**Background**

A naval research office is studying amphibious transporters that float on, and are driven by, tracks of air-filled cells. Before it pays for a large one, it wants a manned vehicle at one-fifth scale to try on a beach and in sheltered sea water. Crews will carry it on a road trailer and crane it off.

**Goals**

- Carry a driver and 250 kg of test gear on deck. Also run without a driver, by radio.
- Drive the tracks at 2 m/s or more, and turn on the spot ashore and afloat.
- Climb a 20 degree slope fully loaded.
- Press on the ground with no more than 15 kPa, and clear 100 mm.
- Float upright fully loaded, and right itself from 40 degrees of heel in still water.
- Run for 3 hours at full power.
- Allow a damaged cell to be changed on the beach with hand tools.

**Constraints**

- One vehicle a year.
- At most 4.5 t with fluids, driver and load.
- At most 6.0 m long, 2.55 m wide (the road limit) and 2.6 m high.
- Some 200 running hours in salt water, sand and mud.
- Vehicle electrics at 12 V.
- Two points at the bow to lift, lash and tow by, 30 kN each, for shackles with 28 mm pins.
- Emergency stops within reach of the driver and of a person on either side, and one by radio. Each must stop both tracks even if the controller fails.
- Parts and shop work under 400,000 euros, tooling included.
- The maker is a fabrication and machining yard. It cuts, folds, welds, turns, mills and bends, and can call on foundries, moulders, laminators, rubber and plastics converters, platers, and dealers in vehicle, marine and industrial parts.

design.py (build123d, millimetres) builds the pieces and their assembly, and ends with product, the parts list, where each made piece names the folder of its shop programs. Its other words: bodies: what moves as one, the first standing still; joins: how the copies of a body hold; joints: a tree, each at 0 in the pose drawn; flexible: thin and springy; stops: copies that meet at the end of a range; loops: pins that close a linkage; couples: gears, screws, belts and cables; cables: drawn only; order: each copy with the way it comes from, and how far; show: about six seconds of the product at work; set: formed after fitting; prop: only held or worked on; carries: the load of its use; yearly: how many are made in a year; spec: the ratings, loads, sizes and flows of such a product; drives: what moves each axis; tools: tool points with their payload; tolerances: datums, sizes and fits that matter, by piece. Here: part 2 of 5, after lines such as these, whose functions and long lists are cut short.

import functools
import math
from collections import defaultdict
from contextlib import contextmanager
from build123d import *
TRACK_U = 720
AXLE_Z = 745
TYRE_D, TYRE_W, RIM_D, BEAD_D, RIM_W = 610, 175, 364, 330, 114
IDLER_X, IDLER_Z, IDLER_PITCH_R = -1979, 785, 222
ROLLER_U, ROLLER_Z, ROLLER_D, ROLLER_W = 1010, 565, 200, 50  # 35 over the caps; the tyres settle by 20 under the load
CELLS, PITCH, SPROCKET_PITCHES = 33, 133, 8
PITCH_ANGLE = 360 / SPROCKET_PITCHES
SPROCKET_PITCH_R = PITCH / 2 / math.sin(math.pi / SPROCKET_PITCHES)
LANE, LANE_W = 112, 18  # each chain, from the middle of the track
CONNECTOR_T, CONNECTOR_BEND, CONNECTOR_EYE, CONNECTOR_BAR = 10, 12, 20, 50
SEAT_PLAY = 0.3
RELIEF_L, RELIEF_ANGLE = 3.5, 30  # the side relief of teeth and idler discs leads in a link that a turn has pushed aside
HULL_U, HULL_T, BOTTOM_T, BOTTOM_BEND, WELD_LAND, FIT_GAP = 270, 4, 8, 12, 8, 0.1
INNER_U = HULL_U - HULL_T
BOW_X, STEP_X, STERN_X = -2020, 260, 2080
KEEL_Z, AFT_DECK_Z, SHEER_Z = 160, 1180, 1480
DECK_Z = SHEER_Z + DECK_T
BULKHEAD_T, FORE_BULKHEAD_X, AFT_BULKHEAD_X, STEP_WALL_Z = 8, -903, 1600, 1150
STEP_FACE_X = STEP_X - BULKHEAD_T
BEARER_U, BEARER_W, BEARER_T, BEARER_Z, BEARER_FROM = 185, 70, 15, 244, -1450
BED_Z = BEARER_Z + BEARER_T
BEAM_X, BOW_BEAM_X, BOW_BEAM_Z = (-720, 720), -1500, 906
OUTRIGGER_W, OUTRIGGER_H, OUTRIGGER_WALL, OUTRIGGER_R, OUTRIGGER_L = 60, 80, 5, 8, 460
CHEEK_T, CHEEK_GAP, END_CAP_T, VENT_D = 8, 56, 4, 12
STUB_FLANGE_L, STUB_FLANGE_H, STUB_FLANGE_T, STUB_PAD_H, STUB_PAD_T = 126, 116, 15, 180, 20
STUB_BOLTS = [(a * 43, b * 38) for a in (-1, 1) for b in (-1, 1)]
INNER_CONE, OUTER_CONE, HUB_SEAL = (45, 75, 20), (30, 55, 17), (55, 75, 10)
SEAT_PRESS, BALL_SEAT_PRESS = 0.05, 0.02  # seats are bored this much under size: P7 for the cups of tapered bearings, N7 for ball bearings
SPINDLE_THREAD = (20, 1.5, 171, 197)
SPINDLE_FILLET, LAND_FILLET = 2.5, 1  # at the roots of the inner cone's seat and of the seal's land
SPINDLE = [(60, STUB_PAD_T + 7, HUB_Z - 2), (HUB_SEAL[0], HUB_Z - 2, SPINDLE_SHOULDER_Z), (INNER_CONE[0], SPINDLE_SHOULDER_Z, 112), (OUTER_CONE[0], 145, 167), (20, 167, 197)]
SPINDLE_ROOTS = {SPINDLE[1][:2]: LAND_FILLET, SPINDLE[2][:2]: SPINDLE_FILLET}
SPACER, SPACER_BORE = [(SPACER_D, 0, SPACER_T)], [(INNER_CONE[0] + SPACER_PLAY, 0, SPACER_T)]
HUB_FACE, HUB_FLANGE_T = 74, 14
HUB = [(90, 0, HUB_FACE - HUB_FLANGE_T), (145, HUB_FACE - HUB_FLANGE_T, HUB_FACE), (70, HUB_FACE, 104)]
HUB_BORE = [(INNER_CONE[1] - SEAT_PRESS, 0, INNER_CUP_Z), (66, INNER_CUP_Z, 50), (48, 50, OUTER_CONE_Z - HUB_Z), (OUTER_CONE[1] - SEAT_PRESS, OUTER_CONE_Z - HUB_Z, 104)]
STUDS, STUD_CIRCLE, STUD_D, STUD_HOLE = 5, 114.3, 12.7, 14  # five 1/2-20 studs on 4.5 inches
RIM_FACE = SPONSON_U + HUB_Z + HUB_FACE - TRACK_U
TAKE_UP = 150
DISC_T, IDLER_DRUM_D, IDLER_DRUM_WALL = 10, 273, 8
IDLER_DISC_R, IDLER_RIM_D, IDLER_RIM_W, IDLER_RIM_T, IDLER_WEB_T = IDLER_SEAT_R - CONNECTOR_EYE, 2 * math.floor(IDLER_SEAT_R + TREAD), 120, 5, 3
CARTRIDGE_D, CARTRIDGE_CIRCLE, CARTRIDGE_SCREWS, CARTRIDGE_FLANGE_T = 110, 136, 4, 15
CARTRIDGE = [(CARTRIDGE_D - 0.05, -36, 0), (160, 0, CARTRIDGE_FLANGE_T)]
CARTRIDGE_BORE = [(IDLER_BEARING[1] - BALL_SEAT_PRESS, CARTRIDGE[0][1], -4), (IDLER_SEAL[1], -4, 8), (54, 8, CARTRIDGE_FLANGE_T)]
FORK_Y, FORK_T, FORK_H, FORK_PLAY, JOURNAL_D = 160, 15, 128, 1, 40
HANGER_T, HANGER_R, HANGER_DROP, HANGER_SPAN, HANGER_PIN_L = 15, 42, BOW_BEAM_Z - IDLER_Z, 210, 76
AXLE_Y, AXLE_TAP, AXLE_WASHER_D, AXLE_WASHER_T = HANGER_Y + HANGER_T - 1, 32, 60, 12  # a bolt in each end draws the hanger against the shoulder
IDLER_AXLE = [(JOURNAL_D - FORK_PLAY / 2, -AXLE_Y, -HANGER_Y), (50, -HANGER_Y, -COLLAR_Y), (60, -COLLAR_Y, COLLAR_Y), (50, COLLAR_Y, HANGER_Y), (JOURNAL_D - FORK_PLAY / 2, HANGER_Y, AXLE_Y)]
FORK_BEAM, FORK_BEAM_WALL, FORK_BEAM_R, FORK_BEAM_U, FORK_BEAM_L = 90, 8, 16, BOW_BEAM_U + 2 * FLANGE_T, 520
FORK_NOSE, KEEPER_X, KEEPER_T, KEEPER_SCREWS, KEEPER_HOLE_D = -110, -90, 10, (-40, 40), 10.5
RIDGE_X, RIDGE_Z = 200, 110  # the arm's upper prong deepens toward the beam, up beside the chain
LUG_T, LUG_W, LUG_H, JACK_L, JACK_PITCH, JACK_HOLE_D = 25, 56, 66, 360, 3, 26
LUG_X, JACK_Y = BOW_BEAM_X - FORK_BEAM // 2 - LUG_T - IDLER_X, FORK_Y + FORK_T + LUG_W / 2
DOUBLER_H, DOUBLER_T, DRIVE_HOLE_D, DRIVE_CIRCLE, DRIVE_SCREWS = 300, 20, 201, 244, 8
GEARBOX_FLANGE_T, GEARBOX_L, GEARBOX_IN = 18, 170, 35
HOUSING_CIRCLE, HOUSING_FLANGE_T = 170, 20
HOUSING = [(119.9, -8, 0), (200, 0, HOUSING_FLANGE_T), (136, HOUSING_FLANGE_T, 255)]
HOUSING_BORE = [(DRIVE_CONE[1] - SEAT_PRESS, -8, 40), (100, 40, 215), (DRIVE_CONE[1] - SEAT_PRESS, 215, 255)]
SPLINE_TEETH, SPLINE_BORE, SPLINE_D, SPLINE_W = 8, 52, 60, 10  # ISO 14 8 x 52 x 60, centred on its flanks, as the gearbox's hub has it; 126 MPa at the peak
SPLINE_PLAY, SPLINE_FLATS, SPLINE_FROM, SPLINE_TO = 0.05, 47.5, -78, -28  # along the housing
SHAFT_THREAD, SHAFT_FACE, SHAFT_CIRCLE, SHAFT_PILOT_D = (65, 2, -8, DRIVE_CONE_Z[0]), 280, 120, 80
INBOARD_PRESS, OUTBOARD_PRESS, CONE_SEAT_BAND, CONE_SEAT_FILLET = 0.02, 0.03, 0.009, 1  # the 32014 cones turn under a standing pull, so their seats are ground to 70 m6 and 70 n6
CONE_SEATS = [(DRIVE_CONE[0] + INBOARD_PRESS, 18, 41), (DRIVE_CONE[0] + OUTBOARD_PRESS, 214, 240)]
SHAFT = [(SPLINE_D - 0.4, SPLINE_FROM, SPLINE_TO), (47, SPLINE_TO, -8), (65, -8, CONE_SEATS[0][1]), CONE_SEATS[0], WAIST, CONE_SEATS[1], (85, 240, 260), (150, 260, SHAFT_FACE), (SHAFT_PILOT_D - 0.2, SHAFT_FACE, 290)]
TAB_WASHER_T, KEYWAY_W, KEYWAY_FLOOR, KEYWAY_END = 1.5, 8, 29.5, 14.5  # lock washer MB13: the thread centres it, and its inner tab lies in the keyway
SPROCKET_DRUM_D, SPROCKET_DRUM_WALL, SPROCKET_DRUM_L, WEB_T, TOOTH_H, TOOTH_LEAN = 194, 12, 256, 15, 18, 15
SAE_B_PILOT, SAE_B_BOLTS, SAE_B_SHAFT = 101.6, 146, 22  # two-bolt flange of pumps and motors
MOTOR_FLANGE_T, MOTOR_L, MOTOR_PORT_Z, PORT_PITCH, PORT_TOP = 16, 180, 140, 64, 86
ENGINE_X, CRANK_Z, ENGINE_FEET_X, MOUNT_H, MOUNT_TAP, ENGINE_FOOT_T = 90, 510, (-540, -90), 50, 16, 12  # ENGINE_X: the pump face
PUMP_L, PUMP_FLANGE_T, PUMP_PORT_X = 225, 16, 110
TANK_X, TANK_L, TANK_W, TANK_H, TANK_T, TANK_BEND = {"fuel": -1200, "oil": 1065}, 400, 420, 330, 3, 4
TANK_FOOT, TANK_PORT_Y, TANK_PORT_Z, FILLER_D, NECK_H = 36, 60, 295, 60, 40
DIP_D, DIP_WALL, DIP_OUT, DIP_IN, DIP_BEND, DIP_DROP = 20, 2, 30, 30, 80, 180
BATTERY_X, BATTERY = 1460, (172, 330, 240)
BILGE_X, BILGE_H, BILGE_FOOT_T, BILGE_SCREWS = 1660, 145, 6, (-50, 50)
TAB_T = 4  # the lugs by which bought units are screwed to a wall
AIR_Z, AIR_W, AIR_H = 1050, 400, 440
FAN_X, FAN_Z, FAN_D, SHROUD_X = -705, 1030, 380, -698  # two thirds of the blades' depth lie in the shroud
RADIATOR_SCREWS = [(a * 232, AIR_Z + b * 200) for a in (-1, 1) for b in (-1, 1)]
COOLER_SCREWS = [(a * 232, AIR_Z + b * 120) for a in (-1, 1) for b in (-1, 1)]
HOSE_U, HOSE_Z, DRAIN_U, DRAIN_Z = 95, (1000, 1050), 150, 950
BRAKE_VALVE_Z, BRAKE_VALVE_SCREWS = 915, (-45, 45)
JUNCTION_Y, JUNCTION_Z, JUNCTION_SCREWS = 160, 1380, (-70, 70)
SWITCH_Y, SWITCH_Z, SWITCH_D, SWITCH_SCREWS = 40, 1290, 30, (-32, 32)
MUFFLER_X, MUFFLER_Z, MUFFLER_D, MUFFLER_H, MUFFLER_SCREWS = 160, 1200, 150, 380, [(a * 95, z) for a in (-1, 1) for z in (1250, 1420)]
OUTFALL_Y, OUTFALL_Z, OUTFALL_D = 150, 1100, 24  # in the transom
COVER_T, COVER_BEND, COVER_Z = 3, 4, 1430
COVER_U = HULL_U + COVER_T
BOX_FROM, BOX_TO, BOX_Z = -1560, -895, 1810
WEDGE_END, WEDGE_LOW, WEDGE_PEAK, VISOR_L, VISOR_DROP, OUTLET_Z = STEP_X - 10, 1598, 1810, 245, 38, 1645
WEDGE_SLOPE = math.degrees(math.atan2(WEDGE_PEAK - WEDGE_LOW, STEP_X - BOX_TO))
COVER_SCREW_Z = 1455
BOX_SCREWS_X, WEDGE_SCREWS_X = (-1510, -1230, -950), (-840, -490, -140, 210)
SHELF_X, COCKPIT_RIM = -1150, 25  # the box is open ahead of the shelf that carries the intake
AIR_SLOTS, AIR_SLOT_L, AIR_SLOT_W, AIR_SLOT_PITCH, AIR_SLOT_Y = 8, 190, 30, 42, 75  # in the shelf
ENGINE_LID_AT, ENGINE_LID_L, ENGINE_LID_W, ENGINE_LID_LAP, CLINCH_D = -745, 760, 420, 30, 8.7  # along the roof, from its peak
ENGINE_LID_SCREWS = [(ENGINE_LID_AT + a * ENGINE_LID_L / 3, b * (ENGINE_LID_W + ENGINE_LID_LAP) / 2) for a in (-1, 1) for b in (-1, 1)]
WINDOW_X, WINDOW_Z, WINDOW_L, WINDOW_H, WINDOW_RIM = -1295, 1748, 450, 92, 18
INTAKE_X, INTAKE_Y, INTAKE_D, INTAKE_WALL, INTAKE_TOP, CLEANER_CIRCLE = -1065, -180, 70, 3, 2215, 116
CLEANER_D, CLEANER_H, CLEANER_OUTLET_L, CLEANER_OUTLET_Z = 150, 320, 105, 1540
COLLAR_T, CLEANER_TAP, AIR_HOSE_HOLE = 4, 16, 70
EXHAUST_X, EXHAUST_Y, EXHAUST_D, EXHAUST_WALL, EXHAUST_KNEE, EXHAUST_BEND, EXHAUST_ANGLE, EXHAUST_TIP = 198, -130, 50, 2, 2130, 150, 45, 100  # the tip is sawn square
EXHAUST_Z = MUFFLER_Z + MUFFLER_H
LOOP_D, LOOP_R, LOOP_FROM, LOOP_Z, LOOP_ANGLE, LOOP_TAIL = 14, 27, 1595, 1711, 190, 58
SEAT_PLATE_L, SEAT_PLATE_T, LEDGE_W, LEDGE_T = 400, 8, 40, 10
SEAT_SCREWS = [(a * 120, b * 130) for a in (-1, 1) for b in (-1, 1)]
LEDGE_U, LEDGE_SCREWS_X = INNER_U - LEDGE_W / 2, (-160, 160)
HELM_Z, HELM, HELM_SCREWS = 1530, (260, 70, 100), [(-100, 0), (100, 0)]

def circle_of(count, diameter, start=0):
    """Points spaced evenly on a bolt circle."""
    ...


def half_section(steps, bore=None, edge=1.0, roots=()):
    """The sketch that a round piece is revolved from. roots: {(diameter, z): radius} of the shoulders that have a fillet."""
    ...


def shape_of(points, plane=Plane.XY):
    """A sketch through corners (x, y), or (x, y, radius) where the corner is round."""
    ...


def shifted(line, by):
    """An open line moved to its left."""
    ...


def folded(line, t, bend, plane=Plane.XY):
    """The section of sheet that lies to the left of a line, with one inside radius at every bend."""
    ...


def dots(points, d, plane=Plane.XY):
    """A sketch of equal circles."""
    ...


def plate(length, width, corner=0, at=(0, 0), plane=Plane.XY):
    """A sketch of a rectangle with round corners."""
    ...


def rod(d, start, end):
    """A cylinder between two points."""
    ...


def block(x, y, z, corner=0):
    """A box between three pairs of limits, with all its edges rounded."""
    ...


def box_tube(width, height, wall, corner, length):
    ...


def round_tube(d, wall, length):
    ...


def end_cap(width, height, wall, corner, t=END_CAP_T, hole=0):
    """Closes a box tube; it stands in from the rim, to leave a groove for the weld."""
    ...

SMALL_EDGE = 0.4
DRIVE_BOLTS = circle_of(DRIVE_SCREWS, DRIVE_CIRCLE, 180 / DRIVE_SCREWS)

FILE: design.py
@functools.cache
def make_roller_cheek():
    top, half = AXLE_Z - OUTRIGGER_H / 2 - ROLLER_Z, OUTRIGGER_W / 2 - OUTRIGGER_R
    with BuildPart() as cheek:
        with BuildSketch():
            Circle(half)
            Rectangle(2 * half, top, align=(Align.CENTER, Align.MIN))
            Circle(8.5, mode=Mode.SUBTRACT)
        extrude(amount=CHEEK_T)
    return cheek.part


@functools.cache
def make_roller_tyre():
    with BuildPart() as tyre:
        half = ROLLER_W / 2
        revolve(shape_of([(70, -half), (ROLLER_D / 2, -half, 12), (ROLLER_D / 2, half, 12), (70, half)], Plane.XZ))
    return tyre.part


@functools.cache
def make_roller_core():
    with BuildPart() as core:
        half = ROLLER_W / 2
        side = [(12.6, half + 2), (26, half + 2), (30, 6), (60, 6), (64, half), (70, half)]
        revolve(shape_of([*((r, -z) for r, z in side), *side[::-1]], Plane.XZ))
    return core.part


@functools.cache
def make_roller_sleeve():
    return round_tube(25, 4.4, CHEEK_GAP)


@functools.cache
def make_spindle():
    d, pitch, start, _ = SPINDLE_THREAD
    with BuildPart() as spindle:
        revolve(half_section(SPINDLE, roots=SPINDLE_ROOTS))
        revolve(half_section([(d, SPINDLE[-1][1], start)], [(d - 1.6 * pitch, SPINDLE[-1][1], start)], 0), mode=Mode.SUBTRACT)  # thread relief
    return spindle.part


@functools.cache
def make_cone_spacer():
    """The countersunk face, z = 0, bears on the spindle's shoulder."""
    r = SPACER_BORE[0][0] / 2
    with BuildPart() as spacer:
        revolve(half_section(SPACER, SPACER_BORE, SMALL_EDGE))
        Cone(r + SPINDLE_FILLET, r, SPINDLE_FILLET, align=(Align.CENTER, Align.CENTER, Align.MIN), mode=Mode.SUBTRACT)
    return spacer.part


@functools.cache
def make_stub_flange():
    with BuildPart() as flange:
        extrude(plate(STUB_FLANGE_L, STUB_FLANGE_H, 15), STUB_FLANGE_T)
        extrude(dots([(0, 0)], SPINDLE[0][0] + 2 * FIT_GAP), STUB_FLANGE_T, mode=Mode.SUBTRACT)
        extrude(dots(STUB_BOLTS, 13), STUB_FLANGE_T, mode=Mode.SUBTRACT)
    return flange.part


@functools.cache
def make_hub():
    with BuildPart() as hub:
        revolve(half_section(HUB, HUB_BORE))
        extrude(dots(circle_of(STUDS, STUD_CIRCLE), STUD_HOLE), HUB_FACE, mode=Mode.SUBTRACT)
    return hub.part


@functools.cache
def make_taper_ring(size, cup):
    """The cone with its rollers, or the cup, of a tapered roller bearing; the rollers' large ends lie at z = 0. Both have the bearing's whole width"""
    bore, outside, width = size
    large, small = outside / 2 - 3, outside / 2 - 3 - width / 4
    with BuildPart() as ring:
        inner, outer = ((large + 0.05, small + 0.05), (outside / 2,) * 2) if cup else ((bore / 2,) * 2, (large, small))
        revolve(shape_of([(inner[0], 0) if cup else (inner[0], 0, 1.2), (outer[0], 0), (outer[1], width), (inner[1], width)], Plane.XZ))
    return ring.part


@functools.cache
def make_ball_ring(size, outer):
    """The inner ring with its balls, or the outer ring, of a deep-groove bearing."""
    bore, outside, width = size
    back, r = (outside if outer else bore) / 2, (bore + outside) / 4 + 0.03 * (1 if outer else -1)
    with BuildPart() as ring:
        revolve(shape_of([(back, 0), (r, 0), (r, width / 4), (r + 5, width / 2), (r, 3 * width / 4), (r, width), (back, width)], Plane.XZ))
    return ring.part


@functools.cache
def make_lip_seal(size):
    bore, outside, width = size
    with BuildPart() as seal:
        a, b = bore / 2, outside / 2
        revolve(shape_of([(b, 0), (b, width), (a + 2, width), (a, width / 2), (a, 2), (a + 3, 2), (a + 4, width - 3), (b - 2, width - 3), (b - 2, 0)], Plane.XZ))
    return seal.part


@functools.cache
def make_grease_cap():
    """Ordered with its skirt 0.3 over the hub's bore, which yields as it is driven in; drawn 0.1 over"""
    d = OUTER_CONE[1] + SEAT_PRESS
    with BuildPart() as cap:
        revolve(shape_of([(d / 2, -8), (d / 2, 0), (d / 2 + 3, 0), (d / 2 + 3, 2), (d / 2, 2), (d / 2, 22, 8), (0, 22), (0, 20.5), (d / 2 - 1.5, 20.5, 6.5), (d / 2 - 1.5, -8)], Plane.XZ))
    return cap.part


@functools.cache
def make_wheel_stud():
    with BuildPart() as stud:
        revolve(half_section([(20, -4, 0), (STUD_HOLE + 0.05, 0, HUB_FLANGE_T - 1), (STUD_D, HUB_FLANGE_T - 1, 38)], edge=0))
    return stud.part


@functools.cache
def make_wheel_nut():
    return nut(STUD_D, 20.6, 16)


RIM_T = 4


@functools.cache
def make_rim():
    """13 x 4.5 modular trailer wheel."""
    flange, seat, well, half = RIM_D / 2, BEAD_D / 2, BEAD_D / 2 - 17, RIM_W / 2
    band = [(flange, half + 12), (flange - 2, half), (seat, half), (seat, half - 22), (well, half - 30)]
    disc = [(well - RIM_T + 1, 0), (well - RIM_T + 1, 30), (126, 40), (92, 40), (74, RIM_FACE), (35.5, RIM_FACE)]
    with BuildPart() as rim:
        barrel = [*((r, -z) for r, z in band), *band[::-1]]
        revolve(shape_of(barrel + shifted(barrel, RIM_T)[::-1], Plane.XZ))
        revolve(shape_of(disc + shifted(disc, -RIM_T)[::-1], Plane.XZ))
        extrude(dots(circle_of(8, 218), 28), RIM_W, mode=Mode.SUBTRACT)
        extrude(dots(circle_of(STUDS, STUD_CIRCLE), STUD_D + 1.3), RIM_W, mode=Mode.SUBTRACT)
    return rim.part


@functools.cache
def make_tyre():
    r, half, bead = TYRE_D / 2, TYRE_W / 2, RIM_W / 2
    side = [(BEAD_D / 2, bead), (RIM_D / 2, bead), (RIM_D / 2 + 6, bead + 15), (240, half + 2, 120), (r, half - 12, 30)]
    with BuildPart() as tyre:
        revolve(shape_of([*((p[0], -p[1], *p[2:]) for p in side), *side[::-1]], Plane.XZ))
        for z in (-32, 0, 32):
            revolve(plate(14, 7, at=(r, z), plane=Plane.XZ), mode=Mode.SUBTRACT)  # tread
    return tyre.part


# Idlers and take-ups


JACK_HOLES = [(0, TRACK_U + e * JACK_Y - FORK_BEAM_U) for e in (-1, 1)]


@functools.cache
def make_fork_beam():
    """The jack screws pass through it."""
    with BuildPart() as beam:
        add(box_tube(FORK_BEAM, FORK_BEAM, FORK_BEAM_WALL, FORK_BEAM_R, FORK_BEAM_L))
        extrude(dots(JACK_HOLES, JACK_HOLE_D, Plane.YZ), FORK_BEAM, both=True, mode=Mode.SUBTRACT)
    return beam.part


@functools.cache
def make_fork_cap():
    return end_cap(FORK_BEAM, FORK_BEAM, FORK_BEAM_WALL, FORK_BEAM_R)


KEEPER_HOLES = [(KEEPER_X, z) for z in KEEPER_SCREWS]


@functools.cache
def make_fork_arm():
    """x = 0 lies over the idler's axle; the slot is open at the nose."""
    x = BOW_BEAM_X - IDLER_X
    tail = x + FORK_H / 2
    with BuildPart() as arm:
        with BuildSketch():
            add(shape_of([(FORK_NOSE, -FORK_H / 2, 15), (tail, -FORK_H / 2, 15), (tail, RIDGE_Z, 15), (RIDGE_X, RIDGE_Z, 100), (FORK_NOSE, FORK_H / 2, 15)]))
            add(plate(FORK_BEAM + 2 * FIT_GAP, FORK_BEAM + 2 * FIT_GAP, FORK_BEAM_R, (x, 0)), mode=Mode.SUBTRACT)
            with Locations((-FORK_PLAY / 2, 0)):
                SlotCenterToCenter(2 * (HANGER_SPAN + TAKE_UP), JOURNAL_D + FORK_PLAY, mode=Mode.SUBTRACT)
            add(dots(KEEPER_HOLES, 10), mode=Mode.SUBTRACT)
        extrude(amount=FORK_T)
    return arm.part


HANGER_PINS = [(0, HANGER_DROP), (HANGER_SPAN, HANGER_DROP)]


@functools.cache
def make_idler_hanger():
    """Drawn about the axle, which it carries below the fork; its two pins slide in the arm's slot."""
    r, end, round_end = HANGER_R, HANGER_SPAN + HANGER_R, HANGER_R - 5
    with BuildPart() as hanger:
        with BuildSketch():
            add(shape_of([(-r, -r, round_end), (r, -r, round_end), (2 * r, HANGER_DROP - r, r), (end, HANGER_DROP - r, round_end), (end, HANGER_DROP + r, round_end), (-r, HANGER_DROP + r, round_end)]))
            add(dots(HANGER_PINS, JOURNAL_D + 2 * FIT_GAP), mode=Mode.SUBTRACT)
            Circle(JOURNAL_D / 2, mode=Mode.SUBTRACT)
        extrude(amount=HANGER_T)
    return hanger.part


@functools.cache
def make_hanger_pin():
    with BuildPart() as pin:
        extrude(dots([(0, 0)], JOURNAL_D), HANGER_PIN_L)
    return pin.part


@functools.cache
def make_axle_washer():
    return round_tube(AXLE_WASHER_D, (AXLE_WASHER_D - 17.5) / 2, AXLE_WASHER_T)


@functools.cache
def make_slot_keeper():
    """Shuts the slot, and hangs the lower prong on the upper one."""
    with BuildPart() as keeper:
        extrude(plate(36, 116, 10, (KEEPER_X, 0)), KEEPER_T)
        extrude(dots(KEEPER_HOLES, KEEPER_HOLE_D), KEEPER_T, mode=Mode.SUBTRACT)
    return keeper.part


@functools.cache
def make_jack_lug():
    with BuildPart() as lug:
        extrude(plate(LUG_W, LUG_H), LUG_T)
        extrude(dots([(0, 0)], 24), LUG_T, mode=Mode.SUBTRACT)
    return lug.part


@functools.cache
def make_idler_axle():
    with BuildPart() as axle:
        revolve(half_section(IDLER_AXLE))
        for s in (-1, 1):
            add(rod(16, (0, 0, s * AXLE_Y), (0, 0, s * (AXLE_Y - AXLE_TAP))), mode=Mode.SUBTRACT)
    return axle.part


CARTRIDGE_HOLES = circle_of(CARTRIDGE_SCREWS, CARTRIDGE_CIRCLE)


def side_relief(rim, face, way):
    """The section that is cut off the face of a disc, from just inside its rim outward."""
    r = rim - RELIEF_L
    return shape_of([(r, face), (r + DISC_T, face), (r + DISC_T, face + way * DISC_T * math.tan(math.radians(RELIEF_ANGLE)))], Plane.XZ)


@functools.cache
def make_idler_disc(bore=CARTRIDGE_D):
    with BuildPart() as disc:
        with BuildSketch():
            Circle(IDLER_DISC_R)
            Circle(bore / 2, mode=Mode.SUBTRACT)
            add(dots(circle_of(8, 206, 22.5), 36), mode=Mode.SUBTRACT)  # the drum floods and drains
            add(dots(CARTRIDGE_HOLES, 10), mode=Mode.SUBTRACT)
        extrude(amount=DISC_T)
        revolve(side_relief(IDLER_DISC_R, 0, 1), mode=Mode.SUBTRACT)  # on the side of the horns
    return disc.part


@functools.cache
def make_idler_drum():
    return round_tube(IDLER_DRUM_D, IDLER_DRUM_WALL, 2 * LANE - DISC_T)


@functools.cache
def make_idler_rim():
    """The backs of the links run on it, as they do on the tyres."""
    return round_tube(IDLER_RIM_D, IDLER_RIM_T, IDLER_RIM_W)


@functools.cache
def make_idler_web():
    """It stands in from the rim, to leave a groove for the weld."""
    d = IDLER_RIM_D - IDLER_RIM_T
    return round_tube(d, (d - IDLER_DRUM_D) / 2 - FIT_GAP, IDLER_WEB_T)


@functools.cache
def make_bearing_cartridge():
    with BuildPart() as cartridge:
        revolve(half_section(CARTRIDGE, CARTRIDGE_BORE))
        extrude(dots(CARTRIDGE_HOLES, 11), CARTRIDGE_FLANGE_T, mode=Mode.SUBTRACT)
    return cartridge.part


# Final drives


HOUSING_BOLTS = circle_of(DRIVE_SCREWS, HOUSING_CIRCLE)
SHAFT_BOLTS = circle_of(DRIVE_SCREWS, SHAFT_CIRCLE)
SAE_B_HOLES = [(-SAE_B_BOLTS / 2, 0), (SAE_B_BOLTS / 2, 0)]


def spline_section(hub):
    """Straight-sided teeth, the first along +x: the hole in the hub, or the shaft, whose roots are milled flat."""
    with BuildSketch() as teeth:
        Circle(SPLINE_BORE / 2) if hub else RegularPolygon(SPLINE_FLATS / 2, SPLINE_TEETH, major_radius=False, rotation=180 / SPLINE_TEETH)
        with PolarLocations(SPLINE_D / 2, SPLINE_TEETH):
            Rectangle(SPLINE_D / 2, SPLINE_W if hub else SPLINE_W - SPLINE_PLAY)
        if hub:
            Circle(SPLINE_D / 2, mode=Mode.INTERSECT)
    return teeth.sketch


@functools.cache
def make_axle_housing():
    with BuildPart() as housing:
        revolve(half_section(HOUSING, HOUSING_BORE))
        extrude(dots(HOUSING_BOLTS, 13), HOUSING_FLANGE_T, mode=Mode.SUBTRACT)
    return housing.part


@functools.cache
def make_drive_shaft():
    (d, pitch, start, end), (seat, _, shoulder) = SHAFT_THREAD, CONE_SEATS[1]
    with BuildPart() as shaft:
        revolve(half_section([(SHAFT[0][0], SPLINE_FROM, SHAFT[1][2]), *SHAFT[2:]], roots={(seat, shoulder): CONE_SEAT_FILLET}))
        revolve(half_section([(d, *SHAFT[1][1:])], SHAFT[1:2], 0), mode=Mode.SUBTRACT)  # the cutter runs out in this neck
        revolve(half_section([(d, end, SHAFT[2][2])], [(d - 1.6 * pitch, end, SHAFT[2][2])], 0), mode=Mode.SUBTRACT)  # thread relief
        with BuildSketch(Plane.XY.offset(SPLINE_FROM)):
            Circle(d / 2)
            add(spline_section(hub=False), mode=Mode.SUBTRACT)
        extrude(amount=SPLINE_TO - SPLINE_FROM, mode=Mode.SUBTRACT)
        with BuildSketch(Plane.YZ.offset(KEYWAY_FLOOR)):
            SlotCenterPoint((0, (start + KEYWAY_END) / 2), (0, KEYWAY_END), KEYWAY_W)
        extrude(amount=d / 2, mode=Mode.SUBTRACT)
        extrude(dots(SHAFT_BOLTS, 16), SHAFT_FACE, mode=Mode.SUBTRACT)
    return shaft.part

@functools.cache
def make_shaft_nut():
    """KM13."""
    with BuildPart() as ring:
        revolve(half_section([(85, 0, 14)], [(SHAFT_THREAD[0], 0, 14)], 0))
        with PolarLocations(42.5, 4):
            Box(6, 7, 40, mode=Mode.SUBTRACT)
    return ring.part


@functools.cache
def make_tab_washer():
    """MB13. Once the bearings are set, the outer tab that meets a slot of the nut is bent into it; the others are drawn flat"""
    bore, rim, outside, tabs, tab_w, key_w, key_h = SHAFT_THREAD[0], 79, 92, 19, 6.5, 7, 2.5
    with BuildPart() as washer:
        with BuildSketch():
            Circle(rim / 2)
            Circle(bore / 2, mode=Mode.SUBTRACT)
            add(plate(2 * key_h, key_w, at=(bore / 2, 0)))
            with PolarLocations(rim / 2, tabs - 1, 360 / tabs, 360 - 360 / tabs):
                Rectangle(outside - rim, tab_w)
            add(plate(2 * TAB_WASHER_T, tab_w, at=(rim / 2, 0)))
        extrude(amount=TAB_WASHER_T)
        extrude(plate(TAB_WASHER_T, tab_w, at=((rim + TAB_WASHER_T) / 2, 0)), (outside - rim) / 2)
    return washer.part


SPROCKET_TEETH, SPROCKET_APOTHEM = SPROCKET_PITCHES // 2, PITCH / 2 / math.tan(math.pi / SPROCKET_PITCHES)
SPROCKET_HOLE_CIRCLE, SPROCKET_HOLE_D = 270, 40


@functools.cache
def make_sprocket_blank():
    """One tooth to a cell: it stands inside the carrier link, and the connectors lie in the seats between."""
    apothem, seat, lean = SPROCKET_APOTHEM, CONNECTOR_EYE + SEAT_PLAY, math.radians(TOOTH_LEAN)
    flank = (apothem - seat * math.sin(lean), PITCH / 2 - seat * math.cos(lean))
    tip = (apothem + TOOTH_H, flank[1] - (apothem + TOOTH_H - flank[0]) * math.tan(lean))
    with BuildPart() as disc:
        with BuildSketch():
            RegularPolygon(SPROCKET_PITCH_R, SPROCKET_PITCHES, rotation=PITCH_ANGLE / 2)
            with PolarLocations(0, SPROCKET_TEETH):
                add(shape_of([(flank[0], -flank[1]), (tip[0], -tip[1], 10), (*tip, 10), flank]))
            with PolarLocations(apothem, SPROCKET_TEETH, PITCH_ANGLE):
                SlotCenterToCenter(PITCH, 2 * seat, rotation=90, mode=Mode.SUBTRACT)
            Circle(SPROCKET_DRUM_D / 2 + FIT_GAP, mode=Mode.SUBTRACT)
            add(dots(circle_of(SPROCKET_TEETH, SPROCKET_HOLE_CIRCLE), SPROCKET_HOLE_D), mode=Mode.SUBTRACT)
        extrude(amount=DISC_T)
    return disc.part


@functools.cache
def make_sprocket_disc():
    with BuildPart() as disc:
        add(make_sprocket_blank())
        for face, way in ((0, 1), (DISC_T, -1)):
            revolve(side_relief(SPROCKET_APOTHEM + TOOTH_H, face, way), mode=Mode.SUBTRACT)
    return disc.part


@functools.cache
def make_sprocket_drum():
    return round_tube(SPROCKET_DRUM_D, SPROCKET_DRUM_WALL, SPROCKET_DRUM_L)


@functools.cache
def make_sprocket_web():
    with BuildPart() as web:
        with BuildSketch():
            Circle(SPROCKET_DRUM_D / 2 - SPROCKET_DRUM_WALL - FIT_GAP)
            Circle(SHAFT_PILOT_D / 2 + 0.1, mode=Mode.SUBTRACT)
            add(dots(SHAFT_BOLTS, 17), mode=Mode.SUBTRACT)
        extrude(amount=WEB_T)
    return web.part


SEAL_RING, AXLE_RING, BRAKE_PORT = (212, 4), (130, 4), (0, -84)  # O-rings: bore and cord


def ring_groove(size, face, way):
    """The section of a groove that squeezes an O-ring by a fifth."""
    bore, cord = size
    return plate(1.3 * cord, 0.8 * cord, at=(bore / 2 + 0.65 * cord, face + way * 0.4 * cord), plane=Plane.XZ)


@functools.cache
def make_gearbox_case():
    """z = 0 bears on the hull; the brake lies outboard of it."""
    with BuildPart() as case:
        outside = [(DRIVE_HOLE_D - 1, -GEARBOX_IN, 0), (280, 0, GEARBOX_FLANGE_T), (190, GEARBOX_FLANGE_T, 60), (208, 60, 135), (200, 135, GEARBOX_L)]
        inside = [(SAE_B_PILOT, -GEARBOX_IN, -24), (40.1, -24, 10), (110.1, 10, 60), (150.1, 60, 125), (90.1, 125, GEARBOX_L - 10), (120, GEARBOX_L - 10, GEARBOX_L)]
        revolve(half_section(outside, inside, 0))
        revolve(ring_groove(SEAL_RING, 0, 1), mode=Mode.SUBTRACT)
        revolve(ring_groove(AXLE_RING, GEARBOX_L, -1), mode=Mode.SUBTRACT)
        extrude(dots(DRIVE_BOLTS, 17.5), GEARBOX_FLANGE_T, mode=Mode.SUBTRACT)
        extrude(dots(HOUSING_BOLTS, 12, Plane.XY.offset(GEARBOX_L)), -26, mode=Mode.SUBTRACT)
        extrude(dots(SAE_B_HOLES, 12, Plane.XY.offset(-GEARBOX_IN)), 26, mode=Mode.SUBTRACT)
        extrude(dots([BRAKE_PORT], 16, Plane.XY.offset(-GEARBOX_IN)), -12)
    return case.part


@functools.cache
def make_gearbox_input():
    """Sun shaft with the brake hub."""
    with BuildPart() as shaft:
        revolve(half_section([(40, -22, 10.2), (110, 10.2, 59.8)], edge=0))
        extrude(flatted(SAE_B_SHAFT, Plane.XY.offset(-22)), 45, mode=Mode.SUBTRACT)
    return shaft.part


@functools.cache
def make_gearbox_output():
    """Planet carrier with its splined bore."""
    with BuildPart() as carrier:
        revolve(half_section([(150, 60.2, 124.8), (90, 124.8, GEARBOX_L + SPLINE_TO)], edge=0))
        extrude(Plane.XY.offset(GEARBOX_L + SPLINE_FROM - 3) * spline_section(hub=True), GEARBOX_L, dir=(0, 0, 1), mode=Mode.SUBTRACT)
    return carrier.part


def flatted(d, plane=Plane.XY):
    with BuildSketch() as end:
        Circle(d / 2)
        Rectangle(d, d - 4, mode=Mode.INTERSECT)
    return plane * end.sketch


def sae_flange(plane=Plane.XY):
    with BuildSketch() as flange:
        Circle(62)
        SlotCenterToCenter(SAE_B_BOLTS, 34)
        add(dots(SAE_B_HOLES, 14), mode=Mode.SUBTRACT)
    return plane * flange.sketch


SENSOR_Z, SENSOR_SEAT, DRAIN_PORT = -50, 62, (0, 70, DRAIN_U + GEARBOX_IN - HULL_U)
BARREL_D, SENSOR_GAP = 76, 1
SENSOR_REACH = SENSOR_SEAT - BARREL_D / 2 - SENSOR_GAP


@functools.cache
def make_motor_case():
    """z = 0 bears on the gearbox; the ports look up, along +y."""
    with BuildPart() as case:
        extrude(sae_flange(), -MOTOR_FLANGE_T)
        add(rod(SAE_B_PILOT - 0.05, (0, 0, 0), (0, 0, 9)))
        add(rod(112, (0, 0, -MOTOR_FLANGE_T), (0, 0, -110)))
        add(block((-58, 58), (-58, 66), (-MOTOR_L, -105), 8))
        for x in (-PORT_PITCH / 2, PORT_PITCH / 2):
            add(rod(42, (x, 60, -MOTOR_PORT_Z), (x, PORT_TOP, -MOTOR_PORT_Z)))
        add(rod(24, (0, 50, DRAIN_PORT[2]), DRAIN_PORT))
        add(rod(22, (0, 50, SENSOR_Z), (0, SENSOR_SEAT, SENSOR_Z)))
        add(rod(12, (0, 0, SENSOR_Z), (0, SENSOR_SEAT, SENSOR_Z)), mode=Mode.SUBTRACT)
        revolve(half_section([(BARREL_D + 0.1, -104, -20), (30.1, -20, 9)], edge=0), mode=Mode.SUBTRACT)
    return case.part


@functools.cache
def make_motor_shaft():
    """With its cylinder barrel. The teeth of the speed ring round it aren't drawn"""
    with BuildPart() as shaft:
        revolve(half_section([(BARREL_D, -103.8, -20.2), (30, -20.2, 12)], edge=0))
        extrude(flatted(SAE_B_SHAFT - 0.05, Plane.XY.offset(12)), 42)
    return shaft.part


@functools.cache
def make_speed_sensor():
    with BuildPart() as sensor:
        add(nut(0, 17, 8))
        add(rod(12, (0, 0, -SENSOR_REACH), (0, 0, 26)))
    return sensor.part


# Engine room


TOP_HOSE, BOTTOM_HOSE, RADIATOR_X = (110, AIR_Z + 245), (205, AIR_Z - 255), FORE_BULKHEAD_X + BULKHEAD_T
RADIATOR_INLET, RADIATOR_OUTLET = (110, *TOP_HOSE), (40, BOTTOM_HOSE[0], BOTTOM_HOSE[1] - 60)
MUFFLER_INLET = (MUFFLER_X, EXHAUST_Y - 20, MUFFLER_Z - 30)

# On the engine, z is measured from the crank
ENGINE_FOOT_Z, TURBO = BED_Z + MOUNT_H - CRANK_Z, (-300, INTAKE_Y, 480)
STARTER, POWER_TAP, EARTH_STUD, ENGINE_PLUG = (-150, 180, 90), (-230, 180, 90), (20, -120, 180), (-200, 100, 435)
FUEL_PORTS, TURBO_INLET, TURBO_OUTLET = [(-400, 178, 180), (-430, 178, 180)], (*TURBO[:2], 530), (-180, MUFFLER_INLET[1], TURBO[2])
WATER_OUTLET, WATER_INLET = (-550, TOP_HOSE[0], 500), (-650, BOTTOM_HOSE[0], 95)


@functools.cache
def make_engine():
    """Four cylinders, turbocharged, with an SAE 4 housing and an SAE B pump plate. Filler, dipstick, sump pump and oil filter are reached from above."""
    fan_z = FAN_Z - CRANK_Z
    with BuildPart() as engine:
        add(block((-560, -60), (-115, 115), (-226, -80), 20))  # sump
        add(block((-580, -20), (-140, 140), (-100, 100), 12))  # crankcase
        add(block((-570, -30), (-100, 100), (90, 320), 10))
        add(block((-575, -25), (-110, 110), (310, 420), 10))  # head
        add(block((-555, -45), (-70, 70), (405, 495), 22))  # rocker cover
        add(rod(50, (-480, 0, 490), (-480, 0, 640)))  # filler
        for x, d in ((-555, 12), (-530, 28)):  # dipstick and sump pump
            add(rod(d, (x, -122, 80), (x, -122, 640)))
        add(rod(90, (-130, 0, 490), (-130, 0, 640)))  # oil filter
        add(rod(404, (-25, 0, 0), (ENGINE_X - 25, 0, 0)))
        add(rod(220, (ENGINE_X - 25, 0, 0), (ENGINE_X, 0, 0)))
        add(block((-610, -575), (-110, 130), (-80, 380), 12))  # timing case
        add(block((-605, -570), (-45, 45), (360, fan_z + 45), 8))  # fan bracket
        add(rod(150, (-640, 0, 0), (-605, 0, 0)))
        add(rod(110, (-650, 0, fan_z), (-600, 0, fan_z)))
        add(rod(70, (FAN_X - 25, 0, fan_z), (-645, 0, fan_z)))
        for k in range(7):
            add(Pos(FAN_X, 0, fan_z) * Rot(360 * k / 7, 0, 0) * Rot(0, 0, 28) * block((-2, 2), (-38, 38), (15, FAN_D / 2)))
        add(block((-510, -120), (-165, -100), (325, 390), 14))  # exhaust manifold
        add(rod(110, (TURBO[0] - 45, TURBO[1], TURBO[2] - 45), (TURBO[0] + 75, TURBO[1], TURBO[2] - 45)))
        add(rod(62, TURBO, TURBO_INLET))
        add(rod(54, (TURBO[0] + 40, *TURBO_OUTLET[1:]), TURBO_OUTLET))
        add(block((-510, -120), (100, 160), (335, 400), 14))  # inlet manifold
        add(block((-480, -300), (95, 165), (120, 260), 8))  # injection pump
        add(rod(56, (-300, 135, 210), (-230, 135, 210)))  # fuel solenoid
        for x, y, z in FUEL_PORTS:
            add(rod(14, (x, 160, z), (x, y, z)))
        add(rod(130, (-500, -155, 200), (-350, -155, 200)))  # alternator
        add(rod(90, (-330, 175, 10), (-125, 175, 10)))  # starter
        add(rod(50, (-260, 180, 55), (-130, 180, 55)))
        for x, y, z in (STARTER, POWER_TAP, EARTH_STUD, ENGINE_PLUG):
            add(rod(16, (x, y, z - 35), (x, y, z)))
        add(rod(60, (*WATER_OUTLET[:2], 385), (*WATER_OUTLET[:2], 460)))  # thermostat
        add(rod(38, (*WATER_OUTLET[:2], 460), WATER_OUTLET))
        add(rod(50, (-595, 100, WATER_INLET[2]), (-595, WATER_INLET[1] + 25, WATER_INLET[2])))
        add(rod(38, WATER_INLET, (-595, *WATER_INLET[1:])))
        for x in ENGINE_FEET_X:
            for s in (-1, 1):
                add(block((x - 35, x + 35), sorted((s * 120, s * 215)), (ENGINE_FOOT_Z, ENGINE_FOOT_Z + ENGINE_FOOT_T)))
                add(block((x - 35, x + 35), sorted((s * 120, s * 138)), (ENGINE_FOOT_Z, -80)))
                add(rod(11, (x, s * BEARER_U, ENGINE_FOOT_Z), (x, s * BEARER_U, ENGINE_FOOT_Z + ENGINE_FOOT_T)), mode=Mode.SUBTRACT)
        add(Pos(ENGINE_X, 0, 0) * pump_pad(), mode=Mode.SUBTRACT)
    return engine.part


def pump_pad():
    """The room that an SAE B pump takes behind its face: pilot, coupling and two screws."""
    with BuildPart() as pad:
        add(rod(SAE_B_PILOT, (0, 0, 0), (-10, 0, 0)))
        extrude(flatted(SAE_B_SHAFT, Plane.YZ), -48)
        extrude(dots(SAE_B_HOLES, 12, Plane.YZ), -26)
    return pad.part


@functools.cache
def make_engine_mount():
    with BuildPart() as mount:
        revolve(half_section([(10, -12, 0), (64, 0, 4), (54, 12, MOUNT_H - 12), (64, MOUNT_H - 4, MOUNT_H)], edge=0))
        add(rod(10, (0, 0, MOUNT_H - MOUNT_TAP), (0, 0, MOUNT_H)), mode=Mode.SUBTRACT)
    return mount.part


PUMP_PLUG, PUMP_PORTS, PUMP_SUCTION = (110, 88, 84), [(90, -88, 84), (145, -88, 84)], (145, -124, BED_Z + TANK_PORT_Z - CRANK_Z)


@functools.cache
def make_pump():
    """Swashplate pump with charge pump, reliefs and a through drive; x = 0 is its flange. Its shaft, like the engine's crank and fan, is drawn as one with the case"""
    with BuildPart() as pump:
        extrude(sae_flange(Plane.YZ), PUMP_FLANGE_T)
        add(rod(SAE_B_PILOT - 0.05, (-9, 0, 0), (0, 0, 0)))
        extrude(flatted(SAE_B_SHAFT - 0.05, Plane.YZ), -45)
        add(rod(112, (PUMP_FLANGE_T, 0, 0), (60, 0, 0)))
        add(block((55, PUMP_L - 30), (-60, 60), (-85, 76), 10))
        add(block((PUMP_L - 35, PUMP_L), (-92, 92), (-62, 62), 6))
        add(block((70, 170), (55, 112), (14, 70), 5))  # servo valve and its two solenoids
        add(rod(36, (35, 88, 44), (190, 88, 44)))
        for x in (-PORT_PITCH / 2, PORT_PITCH / 2):
            add(rod(42, (PUMP_PORT_X + x, 0, 70), (PUMP_PORT_X + x, 0, PORT_TOP)))
        add(block((70, 170), (-112, -55), (14, 70), 5))  # charge pump ports
        for x, y, z in (PUMP_PLUG, *PUMP_PORTS):
            add(rod(24, (x, y, 60), (x, y, z)))
        add(rod(30, (PUMP_SUCTION[0], -100, PUMP_SUCTION[2]), PUMP_SUCTION))
        add(rod(76, (120, -55, -50), (120, -150, -50)))  # charge filter
        add(Pos(PUMP_L, 0, 0) * pump_pad(), mode=Mode.SUBTRACT)
    return pump.part


@functools.cache
def make_radiator():
    """x = 0 bears on the bulkhead."""
    with BuildPart() as radiator:
        add(block((0, 70), (-212, 212), (AIR_Z - 225, AIR_Z + 225)))
        add(block((0, 80), (-220, 220), (TOP_HOSE[1] - 30, TOP_HOSE[1] + 35), 10))
        add(block((0, 80), (-228, 228), (BOTTOM_HOSE[1] - 30, BOTTOM_HOSE[1] + 35), 10))
        add(block((0, TAB_T), (-248, 248), (AIR_Z - 220, AIR_Z + 220)))
        add(block((70, 90), (-212, 212), (AIR_Z - 215, AIR_Z + 210)))  # shroud
        add(rod(FAN_D + 40, (70, 0, FAN_Z), (SHROUD_X - RADIATOR_X, 0, FAN_Z)))
        add(rod(FAN_D + 30, (70, 0, FAN_Z), (SHROUD_X - RADIATOR_X, 0, FAN_Z)), mode=Mode.SUBTRACT)
        add(rod(50, (40, -60, TOP_HOSE[1] + 30), (40, -60, TOP_HOSE[1] + 60)))
        add(rod(38, (70, *TOP_HOSE), RADIATOR_INLET))
        add(rod(38, (RADIATOR_OUTLET[0], *BOTTOM_HOSE), RADIATOR_OUTLET))
        extrude(dots(RADIATOR_SCREWS + COOLER_SCREWS, 9, Plane.YZ), TAB_T, mode=Mode.SUBTRACT)
    return radiator.part


COOLER_PORT = (-72, 195, AIR_Z - 145)


@functools.cache
def make_oil_cooler():
    with BuildPart() as cooler:
        add(block((-55, 0), (-212, 212), (AIR_Z - 170, AIR_Z + 170)))
        add(block((-TAB_T, 0), (-248, 248), (AIR_Z - 140, AIR_Z + 140)))
        for k in range(-5, 6):
            add(block((-55, -50), (-180, 180), (AIR_Z + 28 * k - 9, AIR_Z + 28 * k + 9)), mode=Mode.SUBTRACT)
        for s in (-1, 1):
            add(rod(24, (-30, s * COOLER_PORT[1], COOLER_PORT[2]), (COOLER_PORT[0], s * COOLER_PORT[1], COOLER_PORT[2])))
        extrude(dots(COOLER_SCREWS, 9, Plane.YZ), -TAB_T, mode=Mode.SUBTRACT)
    return cooler.part


def band_clamp(d):
    """The band round a neck, with its screw on the bow side"""
    with BuildPart() as band:
        revolve(half_section([(d + 2, 0, 16)], [(d - 2, 0, 16)], 0))
        add(rod(12, (-d / 2 - 5, -14, 8), (-d / 2 - 5, 14, 8)))
    return band.part


@functools.cache
def make_muffler():
    with BuildPart() as muffler:
        add(rod(MUFFLER_D, (MUFFLER_X, EXHAUST_Y, MUFFLER_Z), (MUFFLER_X, EXHAUST_Y, EXHAUST_Z)))
        add(rod(54, MUFFLER_INLET, (*MUFFLER_INLET[:2], MUFFLER_Z)))
        add(rod(EXHAUST_D + 8, (EXHAUST_X, EXHAUST_Y, EXHAUST_Z), (EXHAUST_X, EXHAUST_Y, EXHAUST_Z + 90)))
        add(Pos(EXHAUST_X, EXHAUST_Y, EXHAUST_Z + 65) * band_clamp(EXHAUST_D + 8))
        add(rod(EXHAUST_D, (EXHAUST_X, EXHAUST_Y, EXHAUST_Z), (EXHAUST_X, EXHAUST_Y, EXHAUST_Z + 90)), mode=Mode.SUBTRACT)
        add(rod(EXHAUST_D - 6, (EXHAUST_X, EXHAUST_Y, EXHAUST_Z - 100), (EXHAUST_X, EXHAUST_Y, EXHAUST_Z)), mode=Mode.SUBTRACT)
        for z in sorted({z for _, z in MUFFLER_SCREWS}):
            add(block((MUFFLER_X + 40, STEP_FACE_X), (EXHAUST_Y - 45, EXHAUST_Y + 45), (z - 15, z + 15)))
            add(block((STEP_FACE_X - TAB_T, STEP_FACE_X), (EXHAUST_Y - 110, EXHAUST_Y + 110), (z - 15, z + 15)))
        extrude(dots([(EXHAUST_Y + y, z) for y, z in MUFFLER_SCREWS], 9, Plane.YZ.offset(STEP_FACE_X)), -TAB_T, mode=Mode.SUBTRACT)
    return muffler.part


TANK_FEET = [(a * (TANK_L + TANK_FOOT) / 2, b * BEARER_U) for a in (-1, 1) for b in (-1, 1)]
TANK_PORTS = [(-TANK_PORT_Y, TANK_PORT_Z), (TANK_PORT_Y, TANK_PORT_Z)]


@functools.cache
def make_tank_top():
    """Top, ends and feet."""
    end, toe = TANK_L / 2 - TANK_T, TANK_L / 2 + TANK_FOOT
    with BuildPart() as top:
        line = [(-toe, 0), (-end, 0), (-end, TANK_H - TANK_T), (end, TANK_H - TANK_T), (end, 0), (toe, 0)]
        extrude(folded(line, TANK_T, TANK_BEND, Plane.XZ), TANK_W / 2 + 4, both=True)
        extrude(dots(TANK_FEET, 11), TANK_T, mode=Mode.SUBTRACT)
        extrude(dots([(0, 0)], FILLER_D + 2 * FIT_GAP), TANK_H, mode=Mode.SUBTRACT)
        extrude(dots(TANK_PORTS, DIP_D + 2 * FIT_GAP, Plane.YZ), TANK_L, mode=Mode.SUBTRACT)
    return top.part


@functools.cache
def make_tank_tub():
    """Bottom and sides."""
    half, top, end = TANK_W / 2, TANK_H - TANK_T, TANK_L / 2 - TANK_T
    with BuildPart() as tub:
        extrude(folded([(-half, top), (-half, 12), (half, 12), (half, top)], TANK_T, TANK_BEND, Plane.YZ), end, both=True)
        extrude(shape_of([(-end, 0), (end, 0), (end, top, TANK_BEND + 0.5), (-end, top, TANK_BEND + 0.5)], Plane.XZ), TANK_W, both=True, mode=Mode.INTERSECT)
    return tub.part


def bent_tube(d, wall, straight, radius, angle, tail):
    """Up along z, then bent toward +x."""
    with BuildPart() as tube:
        with BuildLine(Plane.XZ) as path:
            stem = Line((0, 0), (0, straight))
            knee = JernArc(stem @ 1, stem % 1, radius, -angle)
            PolarLine(knee @ 1, tail, 90 - angle)
        with BuildSketch():
            Circle(d / 2)
            if wall:
                Circle(d / 2 - wall, mode=Mode.SUBTRACT)
        sweep(path=path.wire())
    return tube.part


DIP_TUBE = (DIP_D, DIP_WALL, DIP_OUT + DIP_IN, DIP_BEND, 90, DIP_DROP)
EXHAUST_STACK = (EXHAUST_D, EXHAUST_WALL, EXHAUST_KNEE - EXHAUST_Z, EXHAUST_BEND, EXHAUST_ANGLE, EXHAUST_TIP)
STAFF_LOOP = (LOOP_D, 0, LOOP_Z - LOOP_FROM, LOOP_R, LOOP_ANGLE, LOOP_TAIL)


@functools.cache
def make_dip_tube():
    return bent_tube(*DIP_TUBE)


@functools.cache
def make_filler_neck(tail=8):
    with BuildPart() as neck:
        revolve(half_section([(FILLER_D, -tail, 0), (FILLER_D + 10, 0, 3), (FILLER_D, 3, NECK_H)], [(FILLER_D - 8, -tail, NECK_H)], 0))
    return neck.part


@functools.cache
def make_filler_cap():
    with BuildPart() as cap:
        revolve(half_section([(FILLER_D + 14, -14, 8)], edge=3))
        add(rod(FILLER_D, (0, 0, -14), (0, 0, 0)), mode=Mode.SUBTRACT)
    return cap.part


TERMINAL = (-50, 120)


@functools.cache
def make_battery():
    length, width, height = BATTERY
    with BuildPart() as battery:
        add(block((-length / 2, length / 2), (-width / 2, width / 2), (0, height), 6))
        extrude(dots([(TERMINAL[0], s * TERMINAL[1]) for s in (-1, 1)], 18, Plane.XY.offset(height)), 20)
    return battery.part


@functools.cache
def make_main_fuse():
    with BuildPart() as fuse:
        add(block((-16, 16), (-16, 16), (0, 45), 3))
        add(rod(18, (0, 0, 0), (0, 0, 20)), mode=Mode.SUBTRACT)
    return fuse.part


STRAP_T, STRAP_W, STRAP_BEND = 3, 40, 4


@functools.cache
def make_battery_strap():
    """Its feet are bolted to the bearers, outside the battery."""
    half, height, toe = BATTERY[1] / 2, BATTERY[2], BEARER_U + 22
    with BuildPart() as strap:
        extrude(folded([(-toe, 0), (-half, 0), (-half, height), (half, height), (half, 0), (toe, 0)], STRAP_T, STRAP_BEND, Plane.YZ), STRAP_W / 2, both=True)
        extrude(dots([(0, -BEARER_U), (0, BEARER_U)], 11), STRAP_T, mode=Mode.SUBTRACT)
    return strap.part


@functools.cache
def make_battery_tray():
    half, foot = BATTERY[0] / 2, STRAP_T
    with BuildPart() as tray:
        extrude(folded([(half, 35), (half, foot), (-half, foot), (-half, 35)], STRAP_T, STRAP_BEND, Plane.XZ), BEARER_U + 22, both=True)
        extrude(dots([(0, -BEARER_U), (0, BEARER_U)], 11), STRAP_T, mode=Mode.SUBTRACT)
    return tray.part


@functools.cache
def make_bilge_pump():
    with BuildPart() as pump:
        extrude(plate(130, 76, 12), BILGE_FOOT_T)
        revolve(half_section([(72, BILGE_FOOT_T, 50), (58, 60, 125)], edge=4))
        add(rod(20, (0, 0, 120), (0, 0, BILGE_H)))
        add(rod(10, (0, 20, 120), (0, 20, BILGE_H - 13)))
        extrude(dots([(x, 0) for x in BILGE_SCREWS], 11), BILGE_FOOT_T, mode=Mode.SUBTRACT)
    return pump.part


@functools.cache
def make_skin_fitting():
    with BuildPart() as fitting:
        revolve(half_section([(20, -40, -12), (OUTFALL_D, -12, 0), (40, 0, 4)], [(15, -40, 4)], 0))
    return fitting.part


@functools.cache
def make_brake_valve():
    """Lets charge pressure lift the brakes while its coil is live; with the engine stopped, its hand pump lifts them for towing."""
    with BuildPart() as valve:
        extrude(plate(116, 50, 6), TAB_T)
        add(block((-32, 32), (-30, 30), (0, 40), 3))
        add(rod(36, (0, 25, 22), (0, 85, 22)))
        revolve(half_section([(24, 38, 70), (10, 70, 85), (32, 85, 95)], edge=0))
        extrude(dots([(y, 0) for y in BRAKE_VALVE_SCREWS], 9), TAB_T, mode=Mode.SUBTRACT)
    return valve.part


SOCKETS = [-48 + 16 * k for k in range(7)]


@functools.cache
def make_junction_box():
    """Seven keyed M12 sockets below, the loom's plug in front."""
    with BuildPart() as box:
        extrude(plate(166, 40, 8), TAB_T)
        add(block((-58, 58), (-30, 30), (0, 40), 4))
        for x in SOCKETS:
            add(rod(12, (x, -28, 24), (x, -44, 24)))
        add(rod(22, (0, 0, 38), (0, 0, 56)))
        extrude(dots([(x, 0) for x in JUNCTION_SCREWS], 9), TAB_T, mode=Mode.SUBTRACT)
    return box.part


@functools.cache
def make_battery_switch():
    """Its key stands through the wall, outside."""
    with BuildPart() as switch:
        extrude(plate(56, 88, 12), TAB_T)
        add(block((-26, 26), (-22, 22), (0, 40), 4))
        extrude(dots([(-14, 0), (14, 0)], 12, Plane.XY.offset(40)), 14)
        add(rod(SWITCH_D, (0, 0, 0), (0, 0, -18)))
        add(block((-5, 5), (-14, 14), (-42, -16), 3))
        extrude(dots([(0, z) for z in SWITCH_SCREWS], 9), TAB_T, mode=Mode.SUBTRACT)
    return switch.part


# Covers, stacks and posts


CLEANER_SCREWS = circle_of(4, CLEANER_CIRCLE, 45)


@functools.cache
def make_machinery_box():
    """The sides of the driver's station, and the shelf behind his head. The cooling air comes in by the open top and the slots."""
    with BuildPart() as box:
        line = [(COVER_U, COVER_Z), (COVER_U, BOX_Z), (-COVER_U, BOX_Z), (-COVER_U, COVER_Z)]
        extrude(folded(line, COVER_T, COVER_BEND, Plane.YZ.offset(BOX_FROM)), BOX_TO - BOX_FROM, dir=(1, 0, 0))
        extrude(dots([(x, COVER_SCREW_Z) for x in BOX_SCREWS_X], 7, Plane.XZ), COVER_U, both=True, mode=Mode.SUBTRACT)
        extrude(plate(WINDOW_L - 2 * WINDOW_RIM, WINDOW_H - 2 * WINDOW_RIM, 6, (WINDOW_X, WINDOW_Z), Plane.XZ), COVER_U, mode=Mode.SUBTRACT)
        with BuildSketch(Plane.XY.offset(BOX_Z)):
            add(plate(2 * (SHELF_X - BOX_FROM), 2 * (COVER_U - COCKPIT_RIM), 40, (BOX_FROM, 0)))
            with Locations(((SHELF_X + BOX_TO) / 2, AIR_SLOT_Y)):
                with GridLocations(0, AIR_SLOT_PITCH, 1, AIR_SLOTS):
                    SlotOverall(AIR_SLOT_L, AIR_SLOT_W)
        extrude(amount=-COVER_T, mode=Mode.SUBTRACT)
        extrude(dots([(INTAKE_X, INTAKE_Y)], INTAKE_D + 2 * FIT_GAP), BOX_Z, mode=Mode.SUBTRACT)
        extrude(dots([(INTAKE_X + x, INTAKE_Y + y) for x, y in CLEANER_SCREWS], 7), BOX_Z, mode=Mode.SUBTRACT)
    return box.part


def box_end(foot):
    top = BOX_Z - COVER_T
    return shape_of([(-HULL_U, foot), (HULL_U, foot), (HULL_U, top, COVER_BEND + 0.5), (-HULL_U, top, COVER_BEND + 0.5)])


@functools.cache
def make_box_front():
    with BuildPart() as front:
        extrude(box_end(DECK_Z), COVER_T)
        extrude(dots([(y, HELM_Z + z) for y, z in HELM_SCREWS], 7), COVER_T, mode=Mode.SUBTRACT)
    return front.part


@functools.cache
def make_box_back():
    with BuildPart() as back:
        extrude(box_end(SHEER_Z), COVER_T)
        extrude(dots([(INTAKE_Y, CLEANER_OUTLET_Z)], AIR_HOSE_HOLE), COVER_T, mode=Mode.SUBTRACT)
    return back.part


@functools.cache
def make_window_frame():
    with BuildPart() as frame:
        extrude(plate(WINDOW_L, WINDOW_H, 8), 3)
        extrude(plate(WINDOW_L - 2 * WINDOW_RIM, WINDOW_H - 2 * WINDOW_RIM, 4), 3, mode=Mode.SUBTRACT)
    return frame.part


@functools.cache
def make_window_pane():
    with BuildPart() as pane:
        extrude(plate(WINDOW_L, WINDOW_H, 8), 3)
    return pane.part


WEDGE_TOP = Plane((STEP_X, 0, WEDGE_PEAK), (math.cos(math.radians(WEDGE_SLOPE)), 0, math.sin(math.radians(WEDGE_SLOPE))), (-math.sin(math.radians(WEDGE_SLOPE)), 0, math.cos(math.radians(WEDGE_SLOPE))))


@functools.cache
def make_wedge_cover():
    """Roof, sides and the visor over the air outlet, in one sheet."""
    drop, run, edge = math.radians(VISOR_DROP + WEDGE_SLOPE), (STEP_X - BOX_TO) / math.cos(math.radians(WEDGE_SLOPE)), COVER_U - COVER_T - COVER_BEND
    back, front = WEDGE_TOP.from_local_coords((-12, 0, 0)), WEDGE_TOP.from_local_coords((2 - run, 0, 0))
    under = lambda p: WEDGE_TOP.from_local_coords((p, 0, -COVER_T - COVER_BEND))
    with BuildPart() as cover:
        line = [(COVER_U, -500), (COVER_U, 0), (-COVER_U, 0), (-COVER_U, -500)]
        extrude(folded(line, COVER_T, COVER_BEND, Plane(WEDGE_TOP.origin, WEDGE_TOP.y_dir, WEDGE_TOP.x_dir)), 2 * run, both=True)
        side = [(front.X, front.Z), (under(2 - run).X, under(2 - run).Z), (under(2 - run).X, COVER_Z), (WEDGE_END, COVER_Z), (under(-12).X, under(-12).Z), (back.X, back.Z)]
        extrude(shape_of(side, Plane.XZ), COVER_U, both=True, mode=Mode.INTERSECT)
        visor = [(VISOR_L * math.cos(drop), -VISOR_L * math.sin(drop)), (0, 0), (-40, 0)]
        extrude(folded(visor, COVER_T, COVER_BEND, Plane(WEDGE_TOP.origin, WEDGE_TOP.x_dir, -WEDGE_TOP.y_dir)), edge, both=True)
        fillet(cover.edges().filter_by(lambda e: abs(e.length - COVER_T) < 0.01).sort_by(Axis.X)[-2:], 20)
        extrude(dots([(x, COVER_SCREW_Z) for x in WEDGE_SCREWS_X], 7, Plane.XZ), COVER_U, both=True, mode=Mode.SUBTRACT)
        extrude(dots([((EXHAUST_X - STEP_X) / math.cos(math.radians(WEDGE_SLOPE)), EXHAUST_Y)], EXHAUST_D + 10, WEDGE_TOP), -COVER_T, mode=Mode.SUBTRACT)
        extrude(plate(ENGINE_LID_L, ENGINE_LID_W, 30, (ENGINE_LID_AT, 0), WEDGE_TOP), -COVER_T, mode=Mode.SUBTRACT)
        extrude(dots(ENGINE_LID_SCREWS, CLINCH_D, WEDGE_TOP), -COVER_T, mode=Mode.SUBTRACT)
    return cover.part


@functools.cache
def make_engine_lid():
    """Comes off with a hexagon key, for oil, coolant and belt; the fan runs under it."""
    with BuildPart() as lid:
        extrude(plate(ENGINE_LID_L + 2 * ENGINE_LID_LAP, ENGINE_LID_W + 2 * ENGINE_LID_LAP, 30, (ENGINE_LID_AT, 0)), COVER_T)
        extrude(dots(ENGINE_LID_SCREWS, 7), COVER_T, mode=Mode.SUBTRACT)
    return lid.part


@functools.cache
def make_wedge_back():
    with BuildPart() as back:
        extrude(plate(2 * HULL_U, OUTLET_Z - SHEER_Z, at=(0, (OUTLET_Z + SHEER_Z) / 2)), COVER_T)
    return back.part


@functools.cache
def make_air_cleaner():
    """Hangs under the roof of the box, z = 0."""
    outlet = CLEANER_OUTLET_Z - BOX_Z + COVER_T
    with BuildPart() as cleaner:
        revolve(half_section([(CLEANER_D - 10, -CLEANER_H, -40), (CLEANER_D, -40, 0)], edge=3))
        add(rod(62, (0, 0, outlet), (CLEANER_OUTLET_L, 0, outlet)))
        add(rod(INTAKE_D + 2 * FIT_GAP, (0, 0, 0), (0, 0, -60)), mode=Mode.SUBTRACT)
        add(rod(INTAKE_D - 2 * INTAKE_WALL, (0, 0, 0), (0, 0, -250)), mode=Mode.SUBTRACT)
        extrude(dots(CLEANER_SCREWS, 6), -CLEANER_TAP, mode=Mode.SUBTRACT)
    return cleaner.part


@functools.cache
def make_stack_collar():
    """Spreads a push on the stack over the roof."""
    with BuildPart() as collar:
        add(round_tube(CLEANER_D, (CLEANER_D - INTAKE_D) / 2 - FIT_GAP, COLLAR_T))
        extrude(dots(CLEANER_SCREWS, 7), COLLAR_T, mode=Mode.SUBTRACT)
    return collar.part


INTAKE_Z = BOX_Z - COVER_T - 60


@functools.cache
def make_intake_stack():
    return round_tube(INTAKE_D, INTAKE_WALL, INTAKE_TOP - INTAKE_Z)


@functools.cache
def make_precleaner():
    with BuildPart() as cap:
        revolve(shape_of([(INTAKE_D / 2, -55), (42, -55), (42, -30), (68, -22, 6), (60, 102, 12), (0, 102), (0, 90), (INTAKE_D / 2 - 3, 90), (INTAKE_D / 2 - 3, 0), (INTAKE_D / 2, 0)], Plane.XZ))
        add(Pos(0, 0, -52) * band_clamp(84))
    return cap.part


@functools.cache
def make_exhaust_stack():
    return bent_tube(*EXHAUST_STACK)

@functools.cache
def make_seat_ledge():
    with BuildPart() as ledge:
        extrude(plate(SEAT_PLATE_L, LEDGE_W), LEDGE_T)
        extrude(dots([(x, 0) for x in LEDGE_SCREWS_X], 8), LEDGE_T, mode=Mode.SUBTRACT)
    return ledge.part


LEDGE_SCREWS = [(x, s * LEDGE_U) for x in LEDGE_SCREWS_X for s in (-1, 1)]


@functools.cache
def make_seat_plate():
    """It comes out with the seat, to free the fuel tank."""
    with BuildPart() as seat_plate:
        extrude(plate(SEAT_PLATE_L, 2 * (INNER_U - 4), 15), SEAT_PLATE_T)
        extrude(dots(LEDGE_SCREWS + SEAT_SCREWS, 9), SEAT_PLATE_T, mode=Mode.SUBTRACT)
    return seat_plate.part
